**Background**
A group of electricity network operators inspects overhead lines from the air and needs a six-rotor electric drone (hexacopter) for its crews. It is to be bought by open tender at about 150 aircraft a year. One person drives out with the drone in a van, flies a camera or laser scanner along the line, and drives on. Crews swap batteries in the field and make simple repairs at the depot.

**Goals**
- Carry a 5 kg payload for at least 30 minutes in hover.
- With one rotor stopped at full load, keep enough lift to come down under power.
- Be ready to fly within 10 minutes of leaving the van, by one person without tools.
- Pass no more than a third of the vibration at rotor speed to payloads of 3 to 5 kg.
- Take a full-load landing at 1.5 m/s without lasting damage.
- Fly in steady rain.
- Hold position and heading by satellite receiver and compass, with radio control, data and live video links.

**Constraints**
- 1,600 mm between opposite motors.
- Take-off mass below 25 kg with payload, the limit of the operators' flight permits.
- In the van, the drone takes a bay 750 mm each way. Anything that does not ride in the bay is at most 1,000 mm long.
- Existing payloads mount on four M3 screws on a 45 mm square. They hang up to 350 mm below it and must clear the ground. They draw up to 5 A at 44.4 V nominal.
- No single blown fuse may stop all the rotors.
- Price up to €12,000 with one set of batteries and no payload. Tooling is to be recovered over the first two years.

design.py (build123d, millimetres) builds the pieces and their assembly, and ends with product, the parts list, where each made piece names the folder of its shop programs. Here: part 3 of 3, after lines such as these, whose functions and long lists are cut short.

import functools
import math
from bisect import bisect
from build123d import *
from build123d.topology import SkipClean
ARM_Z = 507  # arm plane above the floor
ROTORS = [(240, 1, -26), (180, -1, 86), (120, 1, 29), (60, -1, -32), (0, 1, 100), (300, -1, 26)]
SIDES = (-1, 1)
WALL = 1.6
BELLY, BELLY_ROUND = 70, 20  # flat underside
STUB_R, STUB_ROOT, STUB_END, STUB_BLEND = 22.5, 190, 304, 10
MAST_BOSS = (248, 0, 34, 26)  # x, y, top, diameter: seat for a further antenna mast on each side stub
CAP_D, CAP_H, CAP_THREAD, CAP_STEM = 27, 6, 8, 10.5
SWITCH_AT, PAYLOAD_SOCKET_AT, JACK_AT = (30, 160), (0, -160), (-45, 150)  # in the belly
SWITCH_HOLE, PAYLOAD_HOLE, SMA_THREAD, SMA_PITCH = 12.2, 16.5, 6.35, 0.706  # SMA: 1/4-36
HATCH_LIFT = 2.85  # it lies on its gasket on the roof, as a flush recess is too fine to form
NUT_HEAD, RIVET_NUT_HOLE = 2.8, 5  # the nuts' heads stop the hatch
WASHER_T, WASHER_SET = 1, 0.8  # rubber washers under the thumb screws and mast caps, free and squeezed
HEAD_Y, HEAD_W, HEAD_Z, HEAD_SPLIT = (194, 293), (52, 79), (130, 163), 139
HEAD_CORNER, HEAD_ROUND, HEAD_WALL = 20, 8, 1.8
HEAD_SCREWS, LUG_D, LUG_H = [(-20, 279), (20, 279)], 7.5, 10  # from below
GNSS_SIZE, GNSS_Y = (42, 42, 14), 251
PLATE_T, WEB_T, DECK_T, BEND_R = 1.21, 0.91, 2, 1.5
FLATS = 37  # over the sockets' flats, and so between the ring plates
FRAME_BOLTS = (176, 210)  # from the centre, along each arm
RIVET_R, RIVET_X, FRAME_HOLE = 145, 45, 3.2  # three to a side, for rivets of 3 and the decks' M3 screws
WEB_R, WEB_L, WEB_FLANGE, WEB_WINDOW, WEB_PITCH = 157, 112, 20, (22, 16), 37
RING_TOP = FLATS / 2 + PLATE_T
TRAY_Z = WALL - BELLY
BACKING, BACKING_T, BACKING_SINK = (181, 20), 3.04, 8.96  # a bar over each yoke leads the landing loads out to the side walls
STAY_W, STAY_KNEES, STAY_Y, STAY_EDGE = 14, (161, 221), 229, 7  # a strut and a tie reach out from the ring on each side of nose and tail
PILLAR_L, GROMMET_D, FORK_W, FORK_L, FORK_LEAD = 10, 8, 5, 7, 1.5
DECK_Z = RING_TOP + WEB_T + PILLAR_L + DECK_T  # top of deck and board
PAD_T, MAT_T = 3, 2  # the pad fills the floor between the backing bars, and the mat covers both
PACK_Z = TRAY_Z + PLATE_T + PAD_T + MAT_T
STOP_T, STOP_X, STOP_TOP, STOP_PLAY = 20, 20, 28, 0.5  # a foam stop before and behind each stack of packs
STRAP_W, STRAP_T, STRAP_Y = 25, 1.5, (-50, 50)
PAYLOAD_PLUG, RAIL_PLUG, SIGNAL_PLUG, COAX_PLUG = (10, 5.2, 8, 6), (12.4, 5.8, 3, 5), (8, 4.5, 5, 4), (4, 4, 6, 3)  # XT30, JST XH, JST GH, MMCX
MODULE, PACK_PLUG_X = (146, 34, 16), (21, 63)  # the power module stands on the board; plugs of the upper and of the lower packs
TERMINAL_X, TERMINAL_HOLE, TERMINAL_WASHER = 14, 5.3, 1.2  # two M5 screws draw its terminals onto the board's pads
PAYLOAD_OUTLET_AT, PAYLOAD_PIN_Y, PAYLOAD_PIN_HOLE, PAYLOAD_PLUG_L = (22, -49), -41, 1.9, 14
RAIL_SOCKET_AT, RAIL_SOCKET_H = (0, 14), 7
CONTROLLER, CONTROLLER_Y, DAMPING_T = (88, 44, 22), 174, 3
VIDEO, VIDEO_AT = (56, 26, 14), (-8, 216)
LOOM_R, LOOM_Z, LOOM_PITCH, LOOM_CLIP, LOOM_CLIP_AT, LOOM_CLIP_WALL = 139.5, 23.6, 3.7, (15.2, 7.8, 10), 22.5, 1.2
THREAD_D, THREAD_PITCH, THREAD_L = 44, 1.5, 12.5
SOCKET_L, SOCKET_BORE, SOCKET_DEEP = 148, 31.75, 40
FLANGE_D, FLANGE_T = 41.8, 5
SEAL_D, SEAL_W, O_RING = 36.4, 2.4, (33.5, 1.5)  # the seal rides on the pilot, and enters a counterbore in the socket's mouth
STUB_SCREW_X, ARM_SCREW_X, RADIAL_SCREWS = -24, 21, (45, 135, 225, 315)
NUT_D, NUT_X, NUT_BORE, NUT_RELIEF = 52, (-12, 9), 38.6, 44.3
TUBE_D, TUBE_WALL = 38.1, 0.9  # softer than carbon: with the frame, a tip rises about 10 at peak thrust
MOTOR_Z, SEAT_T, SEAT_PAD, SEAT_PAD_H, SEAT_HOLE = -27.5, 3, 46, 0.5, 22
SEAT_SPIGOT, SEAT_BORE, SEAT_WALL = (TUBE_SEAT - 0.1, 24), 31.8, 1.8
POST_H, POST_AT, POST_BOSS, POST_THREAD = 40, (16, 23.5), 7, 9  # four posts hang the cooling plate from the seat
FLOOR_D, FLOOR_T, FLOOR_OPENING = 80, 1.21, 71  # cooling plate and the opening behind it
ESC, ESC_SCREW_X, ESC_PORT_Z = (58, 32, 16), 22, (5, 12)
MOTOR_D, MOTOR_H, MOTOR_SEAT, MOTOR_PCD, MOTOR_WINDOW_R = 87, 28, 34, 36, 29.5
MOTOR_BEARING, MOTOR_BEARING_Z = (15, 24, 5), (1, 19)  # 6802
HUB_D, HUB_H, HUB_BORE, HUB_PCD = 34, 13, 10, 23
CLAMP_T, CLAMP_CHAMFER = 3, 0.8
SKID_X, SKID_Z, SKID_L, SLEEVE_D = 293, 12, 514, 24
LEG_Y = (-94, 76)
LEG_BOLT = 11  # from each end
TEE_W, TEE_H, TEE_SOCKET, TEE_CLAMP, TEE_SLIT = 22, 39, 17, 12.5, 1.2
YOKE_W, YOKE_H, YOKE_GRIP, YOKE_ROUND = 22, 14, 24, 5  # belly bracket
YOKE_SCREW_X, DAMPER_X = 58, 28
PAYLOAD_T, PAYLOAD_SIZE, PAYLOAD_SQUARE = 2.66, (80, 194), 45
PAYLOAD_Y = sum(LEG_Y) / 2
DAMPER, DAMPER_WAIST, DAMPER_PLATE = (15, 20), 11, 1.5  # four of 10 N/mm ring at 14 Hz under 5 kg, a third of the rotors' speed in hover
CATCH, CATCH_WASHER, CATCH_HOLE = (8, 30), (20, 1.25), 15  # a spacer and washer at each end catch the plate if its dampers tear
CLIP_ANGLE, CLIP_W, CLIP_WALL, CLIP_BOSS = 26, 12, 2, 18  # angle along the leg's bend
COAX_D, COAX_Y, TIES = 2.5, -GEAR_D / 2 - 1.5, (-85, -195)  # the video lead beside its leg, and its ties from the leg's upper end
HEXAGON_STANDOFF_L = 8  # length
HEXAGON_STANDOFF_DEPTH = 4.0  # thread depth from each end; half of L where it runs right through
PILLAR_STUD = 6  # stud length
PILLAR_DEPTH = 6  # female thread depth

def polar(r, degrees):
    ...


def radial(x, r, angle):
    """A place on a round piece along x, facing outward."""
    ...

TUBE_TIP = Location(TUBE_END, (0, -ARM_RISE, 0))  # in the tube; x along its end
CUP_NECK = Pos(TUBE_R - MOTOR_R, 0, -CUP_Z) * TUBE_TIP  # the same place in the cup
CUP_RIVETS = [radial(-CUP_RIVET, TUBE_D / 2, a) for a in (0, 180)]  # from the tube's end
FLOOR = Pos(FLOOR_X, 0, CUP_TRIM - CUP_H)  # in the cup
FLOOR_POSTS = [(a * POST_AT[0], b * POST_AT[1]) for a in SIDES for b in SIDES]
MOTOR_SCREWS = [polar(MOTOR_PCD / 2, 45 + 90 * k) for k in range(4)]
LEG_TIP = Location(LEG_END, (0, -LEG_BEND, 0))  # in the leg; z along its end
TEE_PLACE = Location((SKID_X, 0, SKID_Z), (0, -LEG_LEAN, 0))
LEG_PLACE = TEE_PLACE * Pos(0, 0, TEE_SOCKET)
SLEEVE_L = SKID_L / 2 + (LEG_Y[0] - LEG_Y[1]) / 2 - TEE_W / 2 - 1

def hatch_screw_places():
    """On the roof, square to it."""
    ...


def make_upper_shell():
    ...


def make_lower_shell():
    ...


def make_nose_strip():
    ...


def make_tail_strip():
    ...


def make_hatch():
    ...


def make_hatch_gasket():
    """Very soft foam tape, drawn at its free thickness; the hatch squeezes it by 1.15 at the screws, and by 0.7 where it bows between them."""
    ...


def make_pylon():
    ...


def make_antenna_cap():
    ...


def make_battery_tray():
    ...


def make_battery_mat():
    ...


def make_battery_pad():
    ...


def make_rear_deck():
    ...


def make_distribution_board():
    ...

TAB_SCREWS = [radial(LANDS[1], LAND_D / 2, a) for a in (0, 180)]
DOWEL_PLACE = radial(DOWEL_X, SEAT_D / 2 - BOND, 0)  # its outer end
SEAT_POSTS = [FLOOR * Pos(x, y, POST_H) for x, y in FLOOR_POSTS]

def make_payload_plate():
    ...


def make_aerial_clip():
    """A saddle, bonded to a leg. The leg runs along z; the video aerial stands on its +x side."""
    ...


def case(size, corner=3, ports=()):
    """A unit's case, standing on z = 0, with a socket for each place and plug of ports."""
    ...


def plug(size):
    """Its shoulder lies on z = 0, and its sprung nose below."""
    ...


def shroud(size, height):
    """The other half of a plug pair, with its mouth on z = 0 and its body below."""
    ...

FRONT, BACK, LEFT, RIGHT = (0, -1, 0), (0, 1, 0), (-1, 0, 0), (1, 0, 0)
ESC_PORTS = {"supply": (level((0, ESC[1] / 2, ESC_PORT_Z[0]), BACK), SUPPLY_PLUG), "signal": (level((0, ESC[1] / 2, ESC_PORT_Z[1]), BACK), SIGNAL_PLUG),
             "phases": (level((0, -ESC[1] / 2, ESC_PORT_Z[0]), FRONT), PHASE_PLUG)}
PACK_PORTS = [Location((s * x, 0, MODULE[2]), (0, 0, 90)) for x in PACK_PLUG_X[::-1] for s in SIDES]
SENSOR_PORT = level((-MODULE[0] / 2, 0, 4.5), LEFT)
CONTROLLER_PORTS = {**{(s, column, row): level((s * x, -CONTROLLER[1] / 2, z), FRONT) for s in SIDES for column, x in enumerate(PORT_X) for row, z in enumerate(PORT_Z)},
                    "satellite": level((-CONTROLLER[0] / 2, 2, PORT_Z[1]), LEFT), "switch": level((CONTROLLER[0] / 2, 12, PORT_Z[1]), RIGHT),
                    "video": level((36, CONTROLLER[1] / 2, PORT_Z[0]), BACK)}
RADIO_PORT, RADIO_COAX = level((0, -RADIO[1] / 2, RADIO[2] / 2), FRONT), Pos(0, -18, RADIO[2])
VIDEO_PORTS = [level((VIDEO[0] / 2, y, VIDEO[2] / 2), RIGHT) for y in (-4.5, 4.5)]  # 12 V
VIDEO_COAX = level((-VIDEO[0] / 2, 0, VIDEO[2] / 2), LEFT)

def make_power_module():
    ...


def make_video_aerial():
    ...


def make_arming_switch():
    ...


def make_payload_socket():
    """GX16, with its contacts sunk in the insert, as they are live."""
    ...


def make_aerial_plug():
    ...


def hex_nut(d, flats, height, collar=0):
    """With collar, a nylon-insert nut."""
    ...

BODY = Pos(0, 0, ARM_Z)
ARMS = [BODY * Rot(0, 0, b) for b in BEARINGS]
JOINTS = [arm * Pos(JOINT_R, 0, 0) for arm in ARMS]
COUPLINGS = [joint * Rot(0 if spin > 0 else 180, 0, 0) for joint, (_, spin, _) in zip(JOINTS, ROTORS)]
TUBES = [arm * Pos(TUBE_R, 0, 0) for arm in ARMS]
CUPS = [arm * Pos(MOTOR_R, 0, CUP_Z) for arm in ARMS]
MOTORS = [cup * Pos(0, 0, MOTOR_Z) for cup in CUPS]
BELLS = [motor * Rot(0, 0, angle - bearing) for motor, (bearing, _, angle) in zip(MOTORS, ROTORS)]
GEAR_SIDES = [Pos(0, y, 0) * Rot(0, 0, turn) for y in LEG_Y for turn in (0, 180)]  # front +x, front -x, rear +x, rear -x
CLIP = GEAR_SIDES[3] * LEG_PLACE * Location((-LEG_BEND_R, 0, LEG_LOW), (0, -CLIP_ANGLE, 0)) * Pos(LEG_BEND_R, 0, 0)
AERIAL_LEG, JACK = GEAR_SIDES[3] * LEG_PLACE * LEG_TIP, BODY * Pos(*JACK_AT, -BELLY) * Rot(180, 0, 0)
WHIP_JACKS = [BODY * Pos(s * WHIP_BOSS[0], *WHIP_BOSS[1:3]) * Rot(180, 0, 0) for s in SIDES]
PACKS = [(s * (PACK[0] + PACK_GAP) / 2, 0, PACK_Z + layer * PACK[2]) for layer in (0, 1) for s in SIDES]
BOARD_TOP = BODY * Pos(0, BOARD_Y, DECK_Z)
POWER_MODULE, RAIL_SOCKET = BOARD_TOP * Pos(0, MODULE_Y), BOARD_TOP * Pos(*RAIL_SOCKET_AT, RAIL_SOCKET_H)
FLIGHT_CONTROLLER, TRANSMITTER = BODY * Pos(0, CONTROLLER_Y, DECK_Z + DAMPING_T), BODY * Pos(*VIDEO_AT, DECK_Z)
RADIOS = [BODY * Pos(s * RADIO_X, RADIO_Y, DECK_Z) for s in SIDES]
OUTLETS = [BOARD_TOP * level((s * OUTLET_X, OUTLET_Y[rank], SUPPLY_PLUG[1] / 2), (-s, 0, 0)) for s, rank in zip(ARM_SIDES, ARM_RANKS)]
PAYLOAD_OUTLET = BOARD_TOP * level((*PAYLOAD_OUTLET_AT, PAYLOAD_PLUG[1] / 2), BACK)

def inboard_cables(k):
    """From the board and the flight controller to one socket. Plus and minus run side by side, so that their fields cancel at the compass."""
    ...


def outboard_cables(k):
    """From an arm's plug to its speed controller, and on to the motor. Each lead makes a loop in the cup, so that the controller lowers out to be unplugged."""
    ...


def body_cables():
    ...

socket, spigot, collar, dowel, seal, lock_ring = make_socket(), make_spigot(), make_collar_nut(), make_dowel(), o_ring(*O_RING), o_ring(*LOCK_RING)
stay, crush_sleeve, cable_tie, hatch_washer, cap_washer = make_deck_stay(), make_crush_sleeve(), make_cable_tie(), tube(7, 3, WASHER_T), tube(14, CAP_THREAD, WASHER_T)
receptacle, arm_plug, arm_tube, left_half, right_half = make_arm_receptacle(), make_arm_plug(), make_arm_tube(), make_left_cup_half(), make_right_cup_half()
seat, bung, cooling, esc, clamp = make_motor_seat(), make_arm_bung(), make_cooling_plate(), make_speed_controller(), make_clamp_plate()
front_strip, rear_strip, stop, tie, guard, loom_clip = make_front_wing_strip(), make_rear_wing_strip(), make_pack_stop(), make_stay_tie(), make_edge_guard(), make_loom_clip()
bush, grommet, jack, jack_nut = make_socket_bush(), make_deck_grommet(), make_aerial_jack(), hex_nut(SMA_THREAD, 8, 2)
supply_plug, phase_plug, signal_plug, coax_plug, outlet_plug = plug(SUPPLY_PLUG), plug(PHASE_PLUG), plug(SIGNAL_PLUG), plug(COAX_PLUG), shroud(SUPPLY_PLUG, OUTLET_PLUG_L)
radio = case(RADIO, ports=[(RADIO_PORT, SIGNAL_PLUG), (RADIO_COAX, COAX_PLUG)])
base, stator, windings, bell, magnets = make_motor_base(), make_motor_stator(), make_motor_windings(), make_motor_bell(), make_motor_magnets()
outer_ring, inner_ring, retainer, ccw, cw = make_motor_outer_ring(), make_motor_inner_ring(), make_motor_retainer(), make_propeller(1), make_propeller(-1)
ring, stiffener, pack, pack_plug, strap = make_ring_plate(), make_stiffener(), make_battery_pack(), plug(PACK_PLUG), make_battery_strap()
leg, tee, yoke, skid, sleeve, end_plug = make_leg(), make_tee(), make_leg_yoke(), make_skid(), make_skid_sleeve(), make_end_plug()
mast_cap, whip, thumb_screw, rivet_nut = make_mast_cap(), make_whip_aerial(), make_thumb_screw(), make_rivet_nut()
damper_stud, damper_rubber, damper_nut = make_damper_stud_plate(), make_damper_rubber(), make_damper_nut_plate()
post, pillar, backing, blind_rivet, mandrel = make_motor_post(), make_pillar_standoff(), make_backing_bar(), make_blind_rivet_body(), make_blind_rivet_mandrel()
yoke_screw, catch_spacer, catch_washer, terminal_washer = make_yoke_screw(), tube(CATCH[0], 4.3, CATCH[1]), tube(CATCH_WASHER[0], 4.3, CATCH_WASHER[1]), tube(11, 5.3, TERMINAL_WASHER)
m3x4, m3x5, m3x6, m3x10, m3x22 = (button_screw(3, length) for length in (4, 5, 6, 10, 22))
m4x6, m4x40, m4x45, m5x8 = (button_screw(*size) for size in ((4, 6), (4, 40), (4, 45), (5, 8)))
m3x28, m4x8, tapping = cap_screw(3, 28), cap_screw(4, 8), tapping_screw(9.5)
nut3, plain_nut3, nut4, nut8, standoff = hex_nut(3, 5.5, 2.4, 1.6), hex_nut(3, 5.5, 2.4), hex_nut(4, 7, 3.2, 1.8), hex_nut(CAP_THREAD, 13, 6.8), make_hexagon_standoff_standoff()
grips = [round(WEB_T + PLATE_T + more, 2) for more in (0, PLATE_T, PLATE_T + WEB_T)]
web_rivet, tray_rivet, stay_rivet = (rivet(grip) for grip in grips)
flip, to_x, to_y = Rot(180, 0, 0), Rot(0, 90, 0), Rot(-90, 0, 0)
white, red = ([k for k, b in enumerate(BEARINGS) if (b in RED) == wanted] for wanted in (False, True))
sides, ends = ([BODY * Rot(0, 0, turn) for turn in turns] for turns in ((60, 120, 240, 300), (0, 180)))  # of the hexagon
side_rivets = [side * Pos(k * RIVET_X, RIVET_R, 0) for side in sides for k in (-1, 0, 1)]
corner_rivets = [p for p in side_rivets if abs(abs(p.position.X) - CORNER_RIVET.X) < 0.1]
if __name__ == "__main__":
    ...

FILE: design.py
    lower_rivets = [p for p in side_rivets if p not in corner_rivets]
    end_rivets = [end * Pos(0, RIVET_R, 0) for end in ends]
    stays = [end * Pos(s * RIVET_X, 0, 0) for end in ends for s in SIDES]  # two in the tail, two in the nose
    roots, tips = ([p * Pos(0, y, RING_TOP + WEB_T) for p in stays] for y in (RIVET_R, STAY_Y))
    terminals = [POWER_MODULE * Pos(s * TERMINAL_X, 0, -DECK_T) * flip for s in SIDES]
    deck_plugs = [*[(FLIGHT_CONTROLLER * CONTROLLER_PORTS[key], "Flight controller-1") for key in ("satellite", "switch", "video", (-1, 2, 0), (1, 2, 0))],
                  (RADIOS[0] * RADIO_PORT, "Receiver-1"), (RADIOS[1] * RADIO_PORT, "Data radio-1"), *[(TRANSMITTER * p, "Video transmitter-1") for p in VIDEO_PORTS]]
    loom_plugs = [FLIGHT_CONTROLLER * CONTROLLER_PORTS[key] for key in [(-1, 2, 1), *[(s, column, row) for s in SIDES for column in (0, 1) for row in (0, 1)]]]
    coax_plugs = [(RADIOS[0] * RADIO_COAX, "Receiver-1"), (RADIOS[1] * RADIO_COAX, "Data radio-1"), (TRANSMITTER * VIDEO_COAX, "Video transmitter-1")]
    esc_ports = {name: [cup * FLOOR * place for cup in CUPS] for name, (place, _) in ESC_PORTS.items()}
    frame_bolts = [arm * Pos(r, 0, 0) for arm in ARMS for r in FRAME_BOLTS]
    stub_screws = [joint * radial(STUB_SCREW_X, STUB_R, a) for joint in JOINTS for a in RADIAL_SCREWS]
    tab_screws = [joint * p * Pos(0, 0, WEB_T) for joint in JOINTS for p in TAB_SCREWS]
    arm_screws = [joint * radial(ARM_SCREW_X, TUBE_D / 2, a) for joint in JOINTS for a in RADIAL_SCREWS]
    cup_rivets = [tube * TUBE_TIP * p for tube in TUBES for p in CUP_RIVETS]
    hatch_screws = [BODY * p for p in hatch_screw_places()]
    mast_caps = [BODY * Pos(s * MAST_BOSS[0], *MAST_BOSS[1:3]) for s in SIDES]
    tee_bolts = [side * TEE_PLACE * Pos(0, 0, z) * to_x for side in GEAR_SIDES for z in (TEE_CLAMP, TEE_SOCKET + LEG_BOLT)]
    yoke_bolts = [side * LEG_PLACE * LEG_TIP * Pos(0, 0, -LEG_BOLT) * to_y for side in GEAR_SIDES]
    skid_ends = [Pos(x, PAYLOAD_Y + s * SKID_L / 2, SKID_Z) * Rot(-90 * s, 0, 0) for x in (SKID_X, -SKID_X) for s in SIDES]
    dampers = [BODY * Pos(s * DAMPER_X, y, -BELLY - YOKE_H) * flip for y in LEG_Y for s in SIDES]
    catches = [BODY * Pos(0, y, -BELLY - YOKE_H) * flip for y in LEG_Y]
    payload_z = ARM_Z - BELLY - YOKE_H - DAMPER[1] - PAYLOAD_T

    assembly = Compound(children=[
        BODY * make_lower_shell(),  # Lower shell-1
        BODY * make_upper_shell(),  # Upper shell-1
        BODY * make_nose_strip(),  # Nose strip-1
        BODY * make_tail_strip(),  # Tail strip-1
        *[BODY * Rot(0, turn, 0) * front_strip for turn in (0, 180)],  # Front wing strip
        *[BODY * Rot(0, turn, 0) * rear_strip for turn in (0, 180)],  # Rear wing strip
        BODY * make_hatch(),  # Hatch-1
        BODY * make_hatch_gasket(),  # Hatch gasket-1
        *[p * Pos(0, 0, HATCH_LIFT + WALL) * hatch_washer for p in hatch_screws],  # Hatch washer
        *[p * Pos(0, 0, HATCH_LIFT + WALL + WASHER_SET) * thumb_screw for p in hatch_screws],  # Hatch screw
        *[p * rivet_nut for p in hatch_screws],  # Rivet nut
        *[p * cap_washer for p in mast_caps],  # Cap washer
        *[p * Pos(0, 0, WASHER_SET) * mast_cap for p in mast_caps],  # Mast cap
        *[p * Pos(0, 0, -WALL) * flip * nut8 for p in mast_caps],  # Cap nut
        BODY * make_pylon(),  # Pylon-1
        BODY * make_antenna_cap(),  # Antenna cap-1
        BODY * Pos(0, GNSS_Y, HEAD_Z[0] + HEAD_WALL) * case(GNSS_SIZE, 6),  # Satellite unit-1
        *[BODY * Pos(x, y, HEAD_Z[0]) * flip * tapping for x, y in HEAD_SCREWS],  # Head screw
        *[BODY * Pos(0, 0, z) * ring for z in (-RING_TOP, FLATS / 2)],  # Ring plate
        *[p * Pos(0, WEB_R, 0) * stiffener for p in sides + ends],  # Stiffener
        *[p * Pos(0, 0, z) * web_rivet for z, places in ((RING_TOP, side_rivets + end_rivets), (WEB_T - FLATS / 2, lower_rivets)) for p in places],  # Web rivet
        *[p * Pos(0, 0, WEB_T - FLATS / 2) * tray_rivet for p in end_rivets + corner_rivets],  # Tray rivet
        *[p * stay for p in stays],  # Deck stay
        *[p * Pos(0, RIVET_R, WEB_T - FLATS / 2) * stay_rivet for p in stays],  # Stay rivet
        *[p * Pos(0, 0, RING_TOP) * tie for p in stays],  # Stay tie
        *[p * pillar for p in roots],  # Deck pillar
        *[p * Pos(0, 0, -2 * WEB_T - PLATE_T) * flip * plain_nut3 for p in roots],  # Deck nut
        *[p * standoff for p in tips],  # Standoff
        *[p * Pos(0, 0, -2 * WEB_T) * flip * m3x5 for p in tips],  # Stay screw
        *[p * Pos(0, 0, HEXAGON_STANDOFF_L) * grommet for p in tips],  # Deck grommet
        *[p * Pos(0, 0, 2 * PILLAR_L + DECK_T - HEXAGON_STANDOFF_L) * m3x10 for p in tips],  # Grommet screw
        *[p * Pos(0, 0, FLATS / 2) * guard for p in ARMS],  # Edge guard
        *[p * Pos(s * LOOM_CLIP_AT, LOOM_R + 1.5 * LOOM_PITCH, RING_TOP) * Rot(0, 0, 90) * loom_clip for p in sides for s in SIDES],  # Loom clip
        *[p * m3x5 for p in tab_screws],  # Tab screw
        *[p * crush_sleeve for p in frame_bolts],  # Crush sleeve
        *[p * Pos(0, 0, RING_TOP) * m4x45 for p in frame_bolts],  # Frame bolt
        *[p * Pos(0, 0, -RING_TOP) * flip * nut4 for p in frame_bolts],  # Frame nut
        BODY * make_battery_tray(),  # Battery tray-1
        BODY * Pos(0, 0, TRAY_Z + PLATE_T) * make_battery_pad(),  # Battery pad-1
        BODY * Pos(0, 0, PACK_Z - MAT_T) * make_battery_mat(),  # Battery mat-1
        *[p * Location(Plane.YZ.offset(s * STOP_X - STOP_T / 2)) * stop for p in ends for s in SIDES],  # Pack stop
        *[BODY * Pos(p) * pack for p in PACKS],  # Battery pack
        *[BODY * Pos(0, y, 0) * strap for y in STRAP_Y],  # Battery strap
        BOARD_TOP * Pos(0, 0, -DECK_T) * make_distribution_board(),  # Distribution board-1
        POWER_MODULE * make_power_module(),  # Power module-1
        *[p * terminal_washer for p in terminals],  # Terminal washer
        *[p * Pos(0, 0, TERMINAL_WASHER) * m5x8 for p in terminals],  # Terminal screw
        *[p * Pos(0, 0, PILLAR_L + DECK_T + MODULE[2]) * m3x22 for p in roots[2:]],  # Board screw
        *[POWER_MODULE * p * pack_plug for p in PACK_PORTS],  # Pack plug
        POWER_MODULE * SENSOR_PORT * signal_plug,  # Sensor plug-1
        *[p * supply_plug for p in OUTLETS],  # Motor outlet
        *[p * outlet_plug for p in OUTLETS],  # Outlet plug
        PAYLOAD_OUTLET * plug(PAYLOAD_PLUG),  # Payload outlet-1
        PAYLOAD_OUTLET * shroud(PAYLOAD_PLUG, PAYLOAD_PLUG_L),  # Payload plug-1
        RAIL_SOCKET * shroud(RAIL_PLUG, RAIL_SOCKET_H),  # Rail socket-1
        RAIL_SOCKET * plug(RAIL_PLUG),  # Rail plug-1
        BODY * Pos(0, 0, DECK_Z - DECK_T) * make_rear_deck(),  # Rear deck-1
        *[p * Pos(0, 0, PILLAR_L + DECK_T) * m3x6 for p in roots[:2]],  # Deck screw
        BODY * Pos(0, CONTROLLER_Y, DECK_Z) * case((*CONTROLLER[:2], DAMPING_T)),  # Damping pad-1

        FLIGHT_CONTROLLER * case(CONTROLLER, ports=[(p, SIGNAL_PLUG) for p in CONTROLLER_PORTS.values()]),  # Flight controller-1
        RADIOS[0] * radio,  # Receiver-1
        RADIOS[1] * radio,  # Data radio-1
        TRANSMITTER * case(VIDEO, ports=[*[(p, SIGNAL_PLUG) for p in VIDEO_PORTS], (VIDEO_COAX, COAX_PLUG)]),  # Video transmitter-1
        *[p * signal_plug for p, _ in deck_plugs],  # Deck plug
        *[p * signal_plug for p in loom_plugs],  # Loom plug
        *[p * coax_plug for p, _ in coax_plugs],  # Coax plug
        *[p * flip * whip for p in WHIP_JACKS],  # Whip aerial
        BODY * Pos(*SWITCH_AT, -BELLY) * flip * make_arming_switch(),  # Arming switch-1
        BODY * Pos(*SWITCH_AT, TRAY_Z) * hex_nut(12, 14, 3),  # Switch nut-1
        BODY * Pos(*PAYLOAD_SOCKET_AT, TRAY_Z) * flip * make_payload_socket(),  # Payload socket-1
        BODY * Pos(*PAYLOAD_SOCKET_AT, -BELLY) * flip * hex_nut(16, 19, 3),  # Payload socket nut-1
        *[p * jack for p in (JACK, *WHIP_JACKS)],  # Aerial jack
        *[p * jack_nut for p in (JACK, *WHIP_JACKS)],  # Jack nut
        JACK * Pos(0, 0, 4.5) * make_aerial_plug(),  # Aerial plug-1
        *[p * socket for p in COUPLINGS],  # Socket
        *[p * DOWEL_PLACE * flip * dowel for p in COUPLINGS],  # Dowel
        *[p * Location((-SOCKET_L, 0, 0), (0, -90, 0)) * bush for p in JOINTS],  # Socket bush
        *[p * Pos(-SEAL_W / 2, 0, 0) * to_x * seal for p in JOINTS],  # Coupling seal
        *[p * receptacle for p in COUPLINGS],  # Arm receptacle
        *[p * m3x5 for p in stub_screws],  # Stub screw
        *[p * collar for p in JOINTS],  # Collar nut
        *[p * Pos(FLANGE_T - 2, 0, 0) * to_x * lock_ring for p in JOINTS],  # Lock ring
        *[p * spigot for p in COUPLINGS],  # Spigot
        *[p * arm_plug for p in COUPLINGS],  # Arm plug
        *[p * m3x4 for p in arm_screws],  # Arm screw
        *[TUBES[k] * arm_tube for k in white],  # White arm tube
        *[TUBES[k] * arm_tube for k in red],  # Red arm tube
        *[CUPS[k] * left_half for k in white],  # White left cup half
        *[CUPS[k] * right_half for k in white],  # White right cup half
        *[CUPS[k] * left_half for k in red],  # Red left cup half
        *[CUPS[k] * right_half for k in red],  # Red right cup half
        *[p * blind_rivet for p in cup_rivets],  # Cup rivet
        *[p * mandrel for p in cup_rivets],  # Cup rivet mandrel
        *[p * seat for p in CUPS],  # Motor seat
        *[p * CUP_NECK * Location(Plane((-SEAT_SPIGOT[1], 0, 0), (0, 0, -1), (1, 0, 0))) * bung for p in CUPS],  # Arm bung
        *[p * q * flip * post for p in CUPS for q in SEAT_POSTS],  # Motor post
        *[p * Pos(x, y, -SEAT_T) * flip * m4x8 for p in MOTORS for x, y in MOTOR_SCREWS],  # Motor screw
        *[p * FLOOR * Pos(0, 0, -FLOOR_T) * cooling for p in CUPS],  # Cooling plate
        *[p * FLOOR * Pos(x, y, -FLOOR_T) * flip * m3x6 for p in CUPS for x, y in FLOOR_POSTS],  # Post screw
        *[p * FLOOR * esc for p in CUPS],  # Speed controller
        *[p * supply_plug for p in esc_ports["supply"]],  # Supply plug
        *[p * signal_plug for p in esc_ports["signal"]],  # Throttle plug
        *[p * phase_plug for p in esc_ports["phases"]],  # Phase plug
        *[p * FLOOR * Pos(s * ESC_SCREW_X, 0, -FLOOR_T) * flip * m3x6 for p in CUPS for s in SIDES],  # Controller screw
        *[p * base for p in MOTORS],  # Motor base
        *[p * stator for p in MOTORS],  # Motor stator
        *[p * windings for p in MOTORS],  # Motor windings
        *[p * Pos(0, 0, z) * outer_ring for p in MOTORS for z in MOTOR_BEARING_Z],  # Motor bearing outer ring
        *[p * Pos(0, 0, z) * inner_ring for p in BELLS for z in MOTOR_BEARING_Z],  # Motor bearing inner ring
        *[p * bell for p in BELLS],  # Motor bell
        *[p * magnets for p in BELLS],  # Motor magnets
        *[p * retainer for p in BELLS],  # Motor retainer
        *[p * Pos(0, 0, MOTOR_SEAT) * ccw for p in BELLS[0::2]],  # Anticlockwise propeller
        *[p * Pos(0, 0, MOTOR_SEAT) * cw for p in BELLS[1::2]],  # Clockwise propeller
        *[p * Pos(0, 0, MOTOR_SEAT + HUB_H) * clamp for p in BELLS],  # Clamp plate
        *[p * Pos(*polar(HUB_PCD / 2, 45 + 90 * k), MOTOR_SEAT + HUB_H + CLAMP_T) * m3x22 for p in BELLS for k in range(4)],  # Propeller screw
        *[BODY * Pos(0, y, -BELLY) * yoke for y in LEG_Y],  # Leg yoke
        *[BODY * Pos(0, y, TRAY_Z + PLATE_T) * backing for y in LEG_Y],  # Backing bar
        *[BODY * Pos(s * YOKE_SCREW_X, y, TRAY_Z + PLATE_T + BACKING_T) * yoke_screw for y in LEG_Y for s in SIDES],  # Yoke screw
        *[p * LEG_PLACE * leg for p in GEAR_SIDES],  # Leg
        *[p * Pos(0, 0, YOKE_W / 2) * m3x28 for p in yoke_bolts],  # Yoke bolt
        *[p * Pos(0, 0, -YOKE_W / 2) * flip * nut3 for p in yoke_bolts],  # Yoke nut
        *[p * TEE_PLACE * tee for p in GEAR_SIDES],  # Tee
        *[p * Pos(0, 0, TEE_W / 2) * m3x28 for p in tee_bolts],  # Tee bolt
        *[p * Pos(0, 0, -TEE_W / 2) * flip * nut3 for p in tee_bolts],  # Tee nut
        *[p * flip * skid for p in skid_ends[::2]],  # Skid
        *[p * flip * sleeve for p in skid_ends[0::2]],  # Front skid sleeve
        *[p * flip * sleeve for p in skid_ends[1::2]],  # Rear skid sleeve
        *[p * end_plug for p in skid_ends],  # End plug
        CLIP * make_aerial_clip(),  # Aerial clip-1
        CLIP * Pos(CLIP_BOSS, 0, 0) * to_x * make_video_aerial(),  # Video aerial-1
        *[AERIAL_LEG * Pos(0, 0, z) * cable_tie for z in TIES],  # Cable tie
        *[p * damper_stud for p in dampers],  # Damper stud plate
        *[p * damper_rubber for p in dampers],  # Damper rubber
        *[p * damper_nut for p in dampers],  # Damper nut plate
        Pos(0, PAYLOAD_Y, payload_z) * make_payload_plate(),  # Payload plate-1
        *[p * Pos(0, 0, DAMPER[1] + PAYLOAD_T) * m4x6 for p in dampers],  # Payload screw
        *[p * catch_spacer for p in catches],  # Catch spacer
        *[p * Pos(0, 0, CATCH[1]) * catch_washer for p in catches],  # Catch washer
        *[p * Pos(0, 0, CATCH[1] + CATCH_WASHER[1]) * m4x40 for p in catches],  # Catch screw
    ])

    def made(folder, material, finish, **more):
        return {"folder": folder, "material": material, "finish": finish, **more}

    def unit(name, material, finish, grams, **more):
        return {"bought": name, "material": material, "finish": finish, "grams": grams, **more}

    def standard(name, finish="blackened steel"):
        return {"bought": name, "finish": finish}

    def thread(male, d, pitch, start, end):
        return {"male": male, "d": d, "pitch": pitch, "from": list(start), "to": list(end)}

    def copies(piece, count, k=0):
        """The k-th set of count copies."""
        return [f"{piece}-{count * k + n + 1}" for n in range(count)]

    def toward(place, way=(0, 0, 1)):
        return [round(c, 5) for c in (place * Pos(way)).position - place.position]

    def put(names, way=(0, 0, 1), travel=80):
        return {"put": [names] if isinstance(names, str) else names, "from": list(way), "travel": travel}

    def driven(names, places, travel=20, way=(0, 0, 1)):
        """Fasteners that each come along their own axis."""
        return [put(name, toward(place, way), travel) for name, place in zip(names, places)]

    def painted(piece, k):
        return f"Red {piece}-{red.index(k) + 1}" if k in red else f"White {piece}-{white.index(k) + 1}"

    def propeller(k):
        return f"{'Clockwise' if k % 2 else 'Anticlockwise'} propeller-{k // 2 + 1}"

    def motor_fixed(k):
        return [f"Motor base-{k + 1}", f"Motor stator-{k + 1}", f"Motor windings-{k + 1}", *copies("Motor bearing outer ring", 2, k)]

    def motor_turning(k):
        return [f"Motor bell-{k + 1}", f"Motor magnets-{k + 1}", f"Motor retainer-{k + 1}", *copies("Motor bearing inner ring", 2, k)]

    DOWN = (0, 0, -1)

    def socket_steps(k):
        n, out = k + 1, toward(JOINTS[k], (1, 0, 0))
        return [{"group": f"socket {n}", "steps": [{"put": [f"Socket-{n}"]}, put(f"Arm receptacle-{n}", out, 50), put(f"Dowel-{n}", toward(COUPLINGS[k] * DOWEL_PLACE), 12),
                                                   put(copies("Crush sleeve", 2, k), travel=40), put(f"Socket bush-{n}", toward(JOINTS[k], (-1, 0, 0)), 8)]}, put(f"@socket {n}")]

    def arm_steps(k):
        n, inward, across = k + 1, toward(JOINTS[k], (-1, 0, 0)), toward(CUPS[k], (0, -1, 0))
        steps = [{"put": [painted("arm tube", k)]}, put(f"Collar nut-{n}", inward, 15), put(f"Lock ring-{n}", inward, 20), put(f"Spigot-{n}", inward, 50),
                 *driven(copies("Arm screw", 4, k), arm_screws[4 * k:]), put(f"Arm plug-{n}", inward, 40), put(f"Coupling seal-{n}", inward, 35),
                 {"group": f"cup {n}", "steps": [{"put": [painted("left cup half", k)]}, put(f"Motor seat-{n}", across, 35), put(painted("right cup half", k), across, 35),
                                                 put(f"Arm bung-{n}", toward(CUPS[k] * CUP_NECK, (-1, 0, 0)), 12)]},
                 put(f"@cup {n}", toward(TUBES[k] * TUBE_TIP, (1, 0, 0)), 35),
                 *driven(map(list, zip(copies("Cup rivet", 2, k), copies("Cup rivet mandrel", 2, k))), cup_rivets[2 * k:], 12),
                 put(copies("Motor post", 4, k), DOWN, 50), put(motor_fixed(k) + motor_turning(k), travel=35), put(copies("Motor screw", 4, k), DOWN, 60),
                 {"group": f"controller {n}", "steps": [{"put": [f"Cooling plate-{n}"]}, put(f"Speed controller-{n}", travel=10), put(copies("Controller screw", 2, k), DOWN, 12),
                                                        *[put(f"{name} plug-{n}", toward(esc_ports[port][k]), 10) for name, port in (("Supply", "supply"), ("Throttle", "signal"), ("Phase", "phases"))]]},
                 put(f"@controller {n}", DOWN, 30), put(copies("Post screw", 4, k), DOWN, 15)]
        return [{"group": f"arm {n}", "steps": steps}, put(f"@arm {n}", toward(JOINTS[k], (1, 0, 0)), 55)]

    def slid_in(name, end):
        """Down through the hatch, and from the pack bay toward the nose (end -1) or the tail, until its forks meet the grommets."""
        return {"put": [name], "path": [[0, -10 * end, 0], [0, 0, 3], [0, -125 * end, 0], [0, 0, 80]]}

    def leg_steps(k):
        """A leg with its tee goes into the yoke."""
        n, side = k + 1, GEAR_SIDES[k]
        return [put(f"Leg-{n}", toward(side * LEG_PLACE * LEG_TIP, DOWN), 35), put(f"Yoke bolt-{n}", toward(yoke_bolts[k]), 30), put(f"Yoke nut-{n}", toward(yoke_bolts[k], DOWN), 10),
                put(f"Tee-{n}", toward(side * TEE_PLACE, DOWN), 30)]

    frame_steps = [
        {"put": ["Ring plate-1"]}, put(copies("Stiffener", 6)), put("Battery tray-1", DOWN), put(copies("Deck stay", 4), DOWN, 20),
        put(copies("Tray rivet", 6) + copies("Stay rivet", 4) + copies("Web rivet", 22)[14:], DOWN, 10),
        *[step for k in range(6) for step in socket_steps(k)], *driven(copies("Tab screw", 12), tab_screws, 12), put("Ring plate-2"), put(copies("Web rivet", 14), travel=12),
        put(copies("Frame bolt", 12), travel=50), put(copies("Frame nut", 12), DOWN, 10),
        put(copies("Stay tie", 4), travel=10), put(copies("Deck pillar", 4) + copies("Standoff", 4), travel=12), put(copies("Stay screw", 4), DOWN, 8),
        *[{"put": copies("Deck nut", 2, k), "path": [[0, 0, -8], [0, 30 * s, 0]]} for k, s in enumerate(SIDES)],
        put(copies("Deck grommet", 4), travel=10), put(copies("Grommet screw", 4), travel=15),
        *driven(copies("Edge guard", 6), ARMS, 12, (-1, 0, 0)), put(copies("Loom clip", 8), travel=10)]
    power_steps = [
        {"put": ["Distribution board-1"]}, put([*copies("Motor outlet", 6), "Payload outlet-1", "Rail socket-1", "Power module-1"], travel=10),
        put(copies("Terminal washer", 2), DOWN, 5), put(copies("Terminal screw", 2), DOWN, 12), *driven([*copies("Outlet plug", 6), "Payload plug-1"], [*OUTLETS, PAYLOAD_OUTLET], 12, DOWN),
        put("Rail plug-1", travel=8), put("Sensor plug-1", LEFT, 8)]
    deck_steps = [
        {"put": ["Rear deck-1"]}, put(["Damping pad-1", "Receiver-1", "Data radio-1", "Video transmitter-1"], travel=10), put("Flight controller-1", travel=30),
        *driven(copies("Deck plug", len(deck_plugs)) + copies("Coax plug", 3), [p for p, _ in deck_plugs + coax_plugs], 5)]
    roof_steps = [
        {"put": ["Upper shell-1"]}, *driven(copies("Rivet nut", 4), hatch_screws), put("Hatch gasket-1", travel=50), put(copies("Cap nut", 2), DOWN, 40),
        put(copies("Cap washer", 2), travel=5), put(copies("Mast cap", 2), travel=15),
        {"group": "antenna head", "steps": [{"put": ["Pylon-1"]}, put("Satellite unit-1", travel=20), put("Antenna cap-1", travel=30), put(copies("Head screw", 2), DOWN, 15)]},
        put("@antenna head", travel=45)]
    gear_steps = [
        {"group": "front legs", "steps": [{"put": ["Leg yoke-1"]}, *leg_steps(0), *leg_steps(1)]}, put("@front legs", DOWN, 30),
        {"group": "rear legs", "steps": [{"put": ["Leg yoke-2"]}, *leg_steps(2), *leg_steps(3)]}, put("@rear legs", DOWN, 30),
        put(copies("Backing bar", 2), travel=180), put(copies("Yoke screw", 4), travel=180), put(copies("Skid", 2), (0, -1, 0), 380),
        *driven(copies("Tee bolt", 8), tee_bolts, 35), *driven(copies("Tee nut", 8), tee_bolts, 12, DOWN),
        put(copies("Front skid sleeve", 2), (0, -1, 0), SLEEVE_L + 5), put(copies("Rear skid sleeve", 2), (0, 1, 0), SLEEVE_L + 5), *driven(copies("End plug", 4), skid_ends, 15),
        put("Aerial clip-1", toward(CLIP, (1, 0, 0)), 25), put("Video aerial-1", toward(CLIP, (1, 0, 0)), 12), put("Aerial plug-1", DOWN, 10), {"put": copies("Cable tie", 2), "in_place": "tied"},
        *[put([f"Damper {part}-{n}" for part in ("stud plate", "rubber", "nut plate")], DOWN, 15) for n in range(1, 5)],
        put("Payload plate-1", DOWN, 20), put(copies("Payload screw", 4), DOWN, 12),
        put(copies("Catch spacer", 2), DOWN, 35), put(copies("Catch washer", 2), DOWN, 10), put(copies("Catch screw", 2), DOWN, 45)]

    MOTOR = "brushless outrunner motor 8110, 100 KV, 48 V, 40 A, 36 slots, 42 poles"
    BUFFER = "waisted rubber buffer 15 x 20 M4, 40 Shore A, 10 N/mm, stud 10 mm and tapped hole"
    BLIND_RIVET = "blind rivet 3 x 6, dome, aluminium, grip 1.5 to 3.5"
    SWITCH, SIGNAL = "arming push button 12 mm, momentary, 5 V 2 A", "latching signal plug JST GH, 1 A"
    STRIPS = ["Nose strip-1", "Tail strip-1", *copies("Front wing strip", 2), *copies("Rear wing strip", 2)]
    WHITE, RED_PAINT, BLACK = "#f2f3f5 paint", "#d8102e paint", "black anodised"
    RATED, PEAK, RPM = 2, 3.2, 3800  # N m; 100 KV gives 0.095 N m an ampere
    THRUST = 91  # N a rotor at peak torque; the six lift 2.3 times the 24.6 kg that this build weighs with full payload

    product = {
        "name": "Industrial hexacopter, 1600 mm",
        "yearly": 150,
        "pieces": {
            "Lower shell": made("lower_shell", "ABS", WHITE), "Upper shell": made("upper_shell", "ABS", WHITE), "Hatch": made("hatch", "ABS", WHITE),
            **{f"{name} strip": made(f"{name.lower().replace(' ', '_')}_strip", "PA12", "white plastic", flexible=True) for name in ("Nose", "Tail", "Front wing", "Rear wing")},
            "Mast cap": made("mast_cap", "aluminium 6061-T6", WHITE, threads=[thread(True, CAP_THREAD, 1.25, (0, 0, -2), (0, 0, -CAP_STEM))]),
            "Pylon": made("pylon", "PA12", WHITE), "Antenna cap": made("antenna_cap", "PA12", WHITE),
            "Ring plate": made("ring_plate", "aluminium 7075-T6", "aluminium"), "Stiffener": made("stiffener", "aluminium 5052-H32", "aluminium"),
            "Battery tray": made("battery_tray", "aluminium 5052-H32", "aluminium"), "Battery pad": made("battery_pad", "foam", "black foam"),
            "Battery mat": made("battery_mat", "foam", "black foam"), "Deck stay": made("deck_stay", "aluminium 5052-H32", "aluminium"),
            "Crush sleeve": made("crush_sleeve", "aluminium 6061-T6", "aluminium"), "Backing bar": made("backing_bar", "aluminium 7075-T6", "aluminium"),
            "Stay tie": made("stay_tie", "aluminium 5052-H32", "aluminium"), "Pack stop": made("pack_stop", "foam", "black foam"), "Arm bung": made("arm_bung", "foam", "black foam"),
            "Rear deck": made("rear_deck", "phenolic laminate", "black plastic"),
            "Distribution board": made("distribution_board", "FR4", "green"),
            "Socket": made("socket", "aluminium 6061-T6", BLACK, threads=[thread(True, THREAD_D, THREAD_PITCH, (0, 0, 0), (-THREAD_L, 0, 0))]),
            "Spigot": made("spigot", "aluminium 6061-T6", BLACK),
            "Collar nut": made("collar_nut", "aluminium 6061-T6", BLACK, threads=[thread(False, THREAD_D, THREAD_PITCH, (NUT_X[0], 0, 0), (0, 0, 0))]),
            "White arm tube": made("arm_tube", "aluminium 6061-T6", WHITE), "Red arm tube": made("arm_tube", "aluminium 6061-T6", RED_PAINT),
            "White left cup half": made("left_cup_half", "PC-ABS", WHITE), "Red left cup half": made("left_cup_half", "PC-ABS", RED_PAINT),
            "White right cup half": made("right_cup_half", "PC-ABS", WHITE), "Red right cup half": made("right_cup_half", "PC-ABS", RED_PAINT),
            "Motor seat": made("motor_seat", "aluminium A356", "black paint"), "Cooling plate": made("cooling_plate", "aluminium 5052-H32", BLACK),
            "Clamp plate": made("clamp_plate", "aluminium 6061-T6", BLACK),
            "Leg yoke": made("leg_yoke", "aluminium 7075-T6", BLACK), "Leg": made("leg", "aluminium 7075-T6", BLACK), "Tee": made("tee", "aluminium 6061-T6", "aluminium"),
            "Skid": made("skid", "aluminium 7075-T6", BLACK), "Front skid sleeve": made("skid_sleeve", "foam", "#b8404e foam"), "Rear skid sleeve": made("skid_sleeve", "foam", "#55504e foam"),
            "Payload plate": made("payload_plate", "aluminium 6061-T6", BLACK), "Aerial clip": made("aerial_clip", "PA12", "black plastic"),

            "Motor base": unit(MOTOR, "aluminium", BLACK, 48, threads=[thread(False, 4, 0.7, (*polar(MOTOR_PCD / 2, 45 + 90 * k), 0), (*polar(MOTOR_PCD / 2, 45 + 90 * k), 6)) for k in range(4)]),
            "Motor stator": unit(MOTOR, "electrical steel", "dark grey steel", 82), "Motor windings": unit(MOTOR, "copper", "copper", 56),
            "Motor bell": unit(MOTOR, "aluminium and steel", BLACK, 58,
                               threads=[thread(False, 3, 0.5, (*polar(HUB_PCD / 2, 45 + 90 * k), MOTOR_SEAT), (*polar(HUB_PCD / 2, 45 + 90 * k), MOTOR_SEAT - 7.5)) for k in range(4)]),
            "Motor magnets": unit(MOTOR, "neodymium", "nickel", 24), "Motor retainer": unit(MOTOR, "aluminium", "aluminium", 1.5),
            "Motor bearing outer ring": unit(MOTOR, "bearing steel", "steel", 4.5), "Motor bearing inner ring": unit(MOTOR, "bearing steel", "steel", 2.5),
            "Anticlockwise propeller": unit("carbon propeller 29 x 9.5, CCW", "carbon laminate on foam", "#3a3d44 paint", 85),
            "Clockwise propeller": unit("carbon propeller 29 x 9.5, CW", "carbon laminate on foam", "#3a3d44 paint", 85),
            "Speed controller": unit("brushless speed controller, sensorless, 22 to 52 V, 60 A, potted, with opto-isolated input and XT60, MR60 and signal sockets", "aluminium", BLACK, 70,
                                     threads=[thread(False, 3, 0.5, (s * ESC_SCREW_X, 0, 0), (s * ESC_SCREW_X, 0, 6)) for s in SIDES]),
            "Arm plug": unit("keyed blind-mate plug, 2 x 45 A and 2 signal pins, 60 V, potted behind", "nylon", "yellow plastic", 10),
            "Arm receptacle": unit("keyed blind-mate receptacle with floating contacts, 2 x 45 A and 2 signal, 60 V", "nylon", "yellow plastic", 15),
            "Socket bush": unit("open cable bush for a bore of 31.75", "nylon", "black plastic", 1),
            "Supply plug": unit("cable plug XT60, female, 60 A", "nylon", "yellow plastic", 3.5), "Phase plug": unit("cable plug MR60, 3 poles, 60 A", "nylon", "yellow plastic", 5),
            "Motor outlet": unit("board socket XT60PW, female, 60 A", "nylon", "yellow plastic", 3.5), "Outlet plug": unit("cable plug XT60, male, 60 A", "nylon", "yellow plastic", 3.5),
            "Payload outlet": unit("board socket XT30PW, female, 15 A", "nylon", "yellow plastic", 1.2), "Payload plug": unit("cable plug XT30, male, 15 A", "nylon", "yellow plastic", 1),
            "Rail socket": unit("board socket JST XH, 4 poles, 3 A", "nylon", "white plastic", 0.4), "Rail plug": unit("cable plug JST XH, 4 poles, 3 A", "nylon", "white plastic", 0.4),
            **{f"{name} plug": unit(SIGNAL, "nylon", "white plastic", 0.2) for name in ("Sensor", "Deck", "Loom", "Throttle")}, "Coax plug": unit("snap-on coaxial plug MMCX", "brass", "brass", 0.6),
            "Edge guard": unit("edge grommet strip for sheet 1 to 1.5, 100 long", "nylon", "black plastic", 0.7, flexible=True),
            "Loom clip": unit("self-adhesive latching wire saddle 15 x 8", "nylon", "black plastic", 0.8),
            "Deck grommet": unit("anti-vibration grommet M3, for a 5 mm hole in a 2 mm panel", "rubber", "black rubber", 0.2),
            "Battery pack": unit("lithium polymer battery pack 6S, 22.2 V, 22 Ah, 25 C, with protection board and thermistor", "lithium cells", "#30343c plastic", 2490),
            "Pack plug": unit("anti-spark elbow plug AS150U, 150 A", "nylon", "yellow plastic", 18),
            "Power module": unit("power module 2S2P, 60 V, 250 A, with current sensor, its own fused 5 V 3 A supply, four AS150U sockets, two M5 terminals and bushed screw holes",
                                 "plastic", "black plastic", 120, threads=[thread(False, 5, 0.8, (s * TERMINAL_X, 0, 0), (s * TERMINAL_X, 0, 6.5)) for s in SIDES]),
            "Terminal washer": unit("conical spring washer DIN 6796 M5, as pressed flat", "spring steel", "zinc steel", 0.7),
            "Battery strap": unit("hook-and-loop strap 25 x 600 with buckle", "fabric", "black fabric", 16),
            "Flight controller": unit("flight controller with triple gyroscopes, barometer and two supply inputs, 5 V 3 W", "plastic", "dark grey plastic", 75),
            "Damping pad": unit("self-adhesive damping foam pad 3 mm", "foam", "grey foam", 2),
            "Receiver": unit("radio control receiver 2.4 GHz, 5 V 0.5 W", "plastic", "black plastic", 17),
            "Data radio": unit("data radio 900 MHz, 5 V 2 W", "aluminium", "aluminium", 28),
            "Video transmitter": unit("video transmitter 5.8 GHz, 12 V 4 W", "aluminium", "blue anodised", 32),
            "Satellite unit": unit("GNSS receiver with patch antenna and compass, 5 V 0.5 W", "plastic", "black plastic", 30),
            "Whip aerial": unit("flexible whip aerial 195 mm with SMA plug", "plastic", "black plastic", 18, threads=[thread(False, SMA_THREAD, SMA_PITCH, (0, 0, -4.5), (0, 0, -10))]),
            "Video aerial": unit("stub aerial 5.8 GHz with lead", "plastic", "black plastic", 8),
            "Arming switch": unit(SWITCH, "stainless steel 304", "stainless steel", 6, threads=[thread(True, 12, 0.75, (0, 0, 0), (0, 0, -12))]),
            "Switch nut": unit("panel nut M12 x 0.75", "brass", "nickel", 1.1, threads=[thread(False, 12, 0.75, (0, 0, 0), (0, 0, 3))]),
            "Payload socket": unit("payload socket GX16, 8 sunk contacts, 125 V, 5 A", "zinc", "nickel", 12, threads=[thread(True, 16, 1, (0, 0, 0), (0, 0, 10))]),
            "Payload socket nut": unit("panel nut M16 x 1", "brass", "nickel", 2.8, threads=[thread(False, 16, 1, (0, 0, 0), (0, 0, 3))]),
            "Aerial jack": unit("SMA bulkhead jack with pigtail", "brass", "brass", 3, threads=[thread(True, SMA_THREAD, SMA_PITCH, (0, 0, -WALL), (0, 0, 11 - WALL))]),
            "Jack nut": unit("panel nut 1/4-36", "brass", "brass", 0.4, threads=[thread(False, SMA_THREAD, SMA_PITCH, (0, 0, 0), (0, 0, 2))]),
            "Aerial plug": unit("SMA crimp plug", "brass", "brass", 3, threads=[thread(False, SMA_THREAD, SMA_PITCH, (0, 0, 0), (0, 0, 5.5))]),
            "Cable tie": unit("cable tie 2.5 x 100", "nylon", "black plastic", 0.2, flexible=True),
            "Hatch washer": unit("sealing washer 3 x 7 x 1", "rubber EPDM", "black rubber", 0.04), "Cap washer": unit("sealing washer 8 x 14 x 1", "rubber EPDM", "black rubber", 0.12),
            "Hatch gasket": unit("self-adhesive EPDM foam tape 6 x 4, extra soft, 3 kPa at 40%", "foam", "dark grey foam", 2),
            "Damper stud plate": unit(BUFFER, "zinc steel", "zinc steel", 2.9, threads=[thread(True, 4, 0.7, (0, 0, 0), (0, 0, -10))]),
            "Damper rubber": unit(BUFFER, "rubber, 40 shore a", "black rubber", 2.4, flexible=True),
            "Damper nut plate": unit(BUFFER, "zinc steel", "zinc steel", 2.3, threads=[thread(False, 4, 0.7, (0, 0, DAMPER[1]), (0, 0, DAMPER[1] - 4))]),
            # Its ribs are 14.5 across when free, and are drawn as they lie in the tube
            "End plug": unit("ribbed nose plug for tube 16 x 1", "polyethylene", "black plastic", 2),
            "Hatch screw": unit("knurled thumb screw M3 x 10, with collar and nylon locking patch, head 12 x 7.5", "stainless steel 303", "stainless steel", 3.7,
                                threads=[thread(True, 3, 0.5, (0, 0, 0), (0, 0, -10))]),
            "Rivet nut": unit("spacer rivet nut M3, head 2.8 high, for sheet to 2 mm", "zinc steel", "zinc steel", 1.4, threads=[thread(False, 3, 0.5, (0, 0, NUT_HEAD), (0, 0, -8.2))]),
            "Standoff": unit("hexagon standoff M3 x 8, female-female, 5.5 across flats, brass", "brass", "brass", 1.41,
                             threads=[thread(False, 3, 0.5, (0, 0, z), (0, 0, HEXAGON_STANDOFF_DEPTH)) for z in (0, HEXAGON_STANDOFF_L)]),
            "Deck pillar": unit("male-female hexagon standoff M3 x 10 + 6, 5.5 across flats, brass", "brass", "brass", 2.23,
                                threads=[thread(True, 3, 0.5, (0, 0, -0.75), (0, 0, -PILLAR_STUD)), thread(False, 3, 0.5, (0, 0, PILLAR_L), (0, 0, PILLAR_L - PILLAR_DEPTH))]),
            "Motor post": unit("male-female aluminium hexagon post M3 x 40 + 6, tapped 9 deep", "aluminium", BLACK, 2.8,
                               threads=[thread(True, 3, 0.5, (0, 0, 0), (0, 0, -PILLAR_STUD)), thread(False, 3, 0.5, (0, 0, POST_H), (0, 0, POST_H - POST_THREAD))]),
            "Catch spacer": unit("aluminium round spacer M4 x 30, plain, outside 8", "aluminium", "aluminium", 2.9), "Catch washer": unit("penny washer M4, 20 x 1.25", "zinc steel", "zinc steel", 2.9),
            "Cup rivet": unit(BLIND_RIVET, "aluminium AlMg3.5", "aluminium", 0.13, set=True), "Cup rivet mandrel": unit(BLIND_RIVET, "mild steel", "zinc steel", 0.17, set=True),

            "Dowel": standard("ISO2338 3x8", "steel"), "Coupling seal": standard("ORING 33.5x1.5", "black rubber"), "Lock ring": standard("ORING 41.5x1.5", "black rubber"),
            "Cap nut": standard("ISO4032 M8", "zinc steel"),
            **{name: standard(f"RIVET 3x{grip}", "aluminium") for name, grip in zip(("Web rivet", "Tray rivet", "Stay rivet"), grips)},
            # Screws without a locking nut go in with thread locker, the stub and arm screws wet with the sleeves' epoxy; neither is listed as a join
            "Head screw": standard("TAPPING 2.9x9.5"), "Arm screw": standard("ISO7380 M3x4"), **{name: standard("ISO7380 M3x5") for name in ("Stub screw", "Tab screw", "Stay screw")},
            **{name: standard("ISO7380 M3x6") for name in ("Controller screw", "Post screw", "Deck screw")}, "Grommet screw": standard("ISO7380 M3x10"), "Board screw": standard("ISO7380 M3x22"),
            "Propeller screw": standard("ISO7380 M3x22", "stainless steel"), "Payload screw": standard("ISO7380 M4x6"), "Catch screw": standard("ISO7380 M4x40"),
            "Terminal screw": standard("ISO7380 M5x8", "zinc steel"), "Deck nut": standard("ISO4032 M3", "zinc steel"),
            "Yoke screw": standard("ISO10642 M4x16"), "Frame bolt": standard("ISO7380 M4x45"), "Frame nut": standard("ISO10511 M4", "zinc steel"),
            "Motor screw": standard("ISO4762 M4x8"), "Yoke bolt": standard("ISO4762 M3x28"), "Tee bolt": standard("ISO4762 M3x28"),
            **{name: standard("ISO10511 M3", "zinc steel") for name in ("Yoke nut", "Tee nut")},
        },
        "bodies": {"airframe": ["Lower shell-1"],
                   **{f"rotor {k + 1}": [*motor_turning(k), propeller(k), f"Clamp plate-{k + 1}", *copies("Propeller screw", 4, k)] for k in range(6)}},
        "joins": [
            ["Upper shell-1", "Lower shell-1", "glue"], ["Hatch gasket-1", "Upper shell-1", "glue"], ["Pylon-1", "Upper shell-1", "glue"], ["Satellite unit-1", "Pylon-1", "glue"],
            *[[name, "Upper shell-1", "crimp"] for name in copies("Rivet nut", 4)], *[[name, "Upper shell-1", "glue"] for name in copies("Cap nut", 2)],
            *[[name, plate, "glue"] for name in copies("Stiffener", 6) for plate in copies("Ring plate", 2)],  # bonded as well as riveted
            ["Battery pad-1", "Battery tray-1", "glue"], ["Battery mat-1", "Battery pad-1", "rests"],  # the mat lifts out, for the yoke screws
            *[[name, shell, "glue"] for name in STRIPS for shell in ("Lower shell-1", "Upper shell-1")], *[[name, "Battery tray-1", "glue"] for name in copies("Pack stop", 4)],
            *[[name, "Ring plate-2", "clamp"] for name in copies("Edge guard", 6)], *[[name, "Ring plate-2", "glue"] for name in copies("Loom clip", 8)],
            # These light units sit on double-sided tape, and come out with their deck
            ["Flight controller-1", "Damping pad-1", "glue"], *[[name, "Rear deck-1", "glue"] for name in ("Damping pad-1", "Receiver-1", "Data radio-1", "Video transmitter-1")],
            *[[name, "Distribution board-1", "solder"] for name in (*copies("Motor outlet", 6), "Payload outlet-1", "Rail socket-1")],
            # The plugs hold by their sprung contacts, and pull out by hand
            *[[name, "Power module-1", "press"] for name in (*copies("Pack plug", 4), "Sensor plug-1")], ["Payload plug-1", "Payload outlet-1", "press"], ["Rail plug-1", "Rail socket-1", "press"],
            *[[name, host, "press"] for name, (_, host) in zip(copies("Deck plug", len(deck_plugs)) + copies("Coax plug", 3), deck_plugs + coax_plugs)],
            *[[name, "Flight controller-1", "press"] for name in copies("Loom plug", len(loom_plugs))], *[[*pair, "press"] for pair in zip(copies("Outlet plug", 6), copies("Motor outlet", 6))],
            *[[f"{name} plug-{k + 1}", f"Speed controller-{k + 1}", "press"] for name in ("Supply", "Throttle", "Phase") for k in range(6)],
            *[[name, "Battery tray-1", "tie"] for name in copies("Battery strap", 2)],
            *[[name, "Battery mat-1", "rests"] for name in copies("Battery pack", 2)], *[[name, band, "tie"] for name in copies("Battery pack", 2, 1) for band in copies("Battery strap", 2)],
            *[join for k in range(6) for join in (
                [f"Socket-{k + 1}", "Lower shell-1", "glue"], [f"Socket-{k + 1}", "Upper shell-1", "glue"], [f"Dowel-{k + 1}", f"Socket-{k + 1}", "press"],
                *[[f"Socket-{k + 1}", name, "glue"] for name in copies("Ring plate", 2) + copies("Crush sleeve", 2, k)],
                [f"Arm receptacle-{k + 1}", f"Socket-{k + 1}", "glue"], [f"Arm plug-{k + 1}", f"Spigot-{k + 1}", "glue"], [f"Socket bush-{k + 1}", f"Socket-{k + 1}", "press"],
                [f"Spigot-{k + 1}", painted("arm tube", k), "glue"], [painted("left cup half", k), painted("right cup half", k), "glue"],
                *[[name, f"Motor seat-{k + 1}", "glue"] for name in (painted("arm tube", k), painted("left cup half", k), painted("right cup half", k), f"Arm bung-{k + 1}")])],
            *[join for k in range(4) for join in ([f"Tee-{k + 1}", f"Skid-{k % 2 + 1}", "clamp"], [f"End plug-{k + 1}", f"Skid-{k // 2 + 1}", "press"])],
            *[[f"{end} skid sleeve-{n}", f"Skid-{n}", "glue"] for end in ("Front", "Rear") for n in (1, 2)],
            *[[*pair, "crimp"] for pair in zip(copies("Cup rivet mandrel", 12), copies("Cup rivet", 12))],
            ["Aerial clip-1", "Leg-4", "glue"], ["Video aerial-1", "Aerial clip-1", "glue"], *[[name, "Leg-4", "tie"] for name in copies("Cable tie", 2)],
        ],
        "joints": [{"name": f"rotor {k + 1}", "type": "hinge", "on": "airframe", "moves": f"rotor {k + 1}", "at": list(MOTORS[k].position), "axis": [0, 0, 1]} for k in range(6)],

        "drives": [{"joint": f"rotor {k + 1}", "by": [f"Motor stator-{k + 1}", f"Motor magnets-{k + 1}"], "rated": RATED, "peak": PEAK, "speed": 6 * RPM, "brake": False} for k in range(6)],
        "tools": [{"on": "Payload plate-1", "at": [0, PAYLOAD_Y, payload_z], "payload_kg": 5}],
        "balances": True,
        # Rails. No fuse is common to all six motors, or to both supplies of the flight controller
        #   44.4 V (50.4 full): four packs, 2S2P -> 8 AWG -> AS150U plugs (102 A each at peak) -> power module -> two M5 terminals -> distribution board; 59 A in hover at 24.6 kg, 204 A peak
        #   44.4 V to each arm, 34 A peak: 40 A fuse on the board -> XT60 outlet -> twisted 14 AWG pair -> receptacle, plug -> through the tube -> XT60 plug on the speed controller
        #   44.4 V to the payload, 5 A (220 W): 7.5 A fuse on the board -> XT30 outlet -> 20 AWG pair -> four contacts of the GX16 socket, two joined for each pole
        #   12 V, 1.5 A: converter on the board, behind its own fuse -> rail plug -> video transmitter
        #   5 V, 2 A: converter on the board, behind its own fuse -> rail plug -> the flight controller's first supply input
        #   5 V, 3 A: the power module's own supply -> sensor lead -> its second input. The flight controller feeds the receiver, the data radio and the satellite unit through their leads
        #   either supply input carries their 1.2 A alone, on two 1 A contacts of its plug for each pole
        # Loads and inputs
        #   motors 1 to 6: three phases from the 60 A speed controller in each cup, through an MR60 plug. No brakes or encoders
        #   speed controllers: a twisted pair each, signal and its own ground, from the flight controller's outputs 1 to 6 through the arm plugs to an opto-isolated input; they cut the motor when it is lost
        #   receiver, data radio, satellite unit with compass, current sensor, video transmitter: one multicore lead each to the flight controller
        #   arming switch: two wires to the flight controller's safety input, which stops all six outputs; pulling the pack plugs isolates everything
        #   aerials: a coaxial lead from each radio to an SMA jack in the skin; the whips and the video lead unscrew from outside
        # The leads of board and deck run toward the pack bay, or hang in a loop, so that both slide out under the hatch while plugged in
        "cables": [*body_cables(), *[cable for k in range(6) for cable in inboard_cables(k) + outboard_cables(k)]],
        "order": [
            {"put": ["Lower shell-1"]}, put(["Payload socket-1", *copies("Aerial jack", 3)]), put("Arming switch-1", DOWN, 30), put("Switch nut-1"),
            put(["Payload socket nut-1", *copies("Jack nut", 3)], DOWN, 15), put(STRIPS, travel=15),
            {"group": "frame", "steps": frame_steps}, put("@frame", travel=100), {"group": "roof", "steps": roof_steps}, put("@roof", travel=100),
            *driven(copies("Stub screw", 24), stub_screws, 12), *gear_steps, put(copies("Whip aerial", 2), DOWN, 15),
            *[{"put": copies("Pack stop", 2, k), "path": [[0, 40 * s, 0], [0, 0, 180]]} for k, s in enumerate(SIDES)],
            {"group": "power unit", "steps": power_steps}, slid_in("@power unit", -1), {"group": "deck", "steps": deck_steps}, slid_in("@deck", 1),
            put(copies("Board screw", 2) + copies("Deck screw", 2), travel=70), put(copies("Loom plug", len(loom_plugs)), FRONT, 8),
            *[step for k in range(6) for step in arm_steps(k)],
            put("Battery pad-1", travel=180), put("Battery mat-1", travel=180), put(copies("Battery pack", 2), travel=180), put(copies("Battery pack", 2, 1), travel=110),
            # The straps are threaded before the packs go in, and only buckled here
            {"put": copies("Battery strap", 2), "in_place": "threaded"}, put(copies("Pack plug", 4), travel=50), put("Hatch-1", travel=50),
            *driven(copies("Hatch washer", 4), hatch_screws, 5), *driven(copies("Hatch screw", 4), hatch_screws),
            put([propeller(k) for k in range(6)], travel=20), put(copies("Clamp plate", 6), travel=10), put(copies("Propeller screw", 24), travel=30),
        ],
        "show": [{"move": {f"rotor {k + 1}": spin * 360 * turns for k, (_, spin, _) in enumerate(ROTORS)}, "seconds": seconds, "steady": True}
                 for turns, seconds in ((0.5, 1), (2, 1), (9, 3), (10, 1))],
        # The load is one rotor's thrust, and all six arms are alike; in flight the other rotors and the aircraft's inertia balance it, not the skids
        "spec": {"grams": 16800, "volts": 44.4, "mates": [["Payload plate-1", "holes 45"]],
                 "loads": [{"on": "Motor seat-1", "newtons": THRUST, "way": [0, 0, 1]}]},
        "carries": [{"on": ["Payload plate-1"], "newtons": 50}],
    }
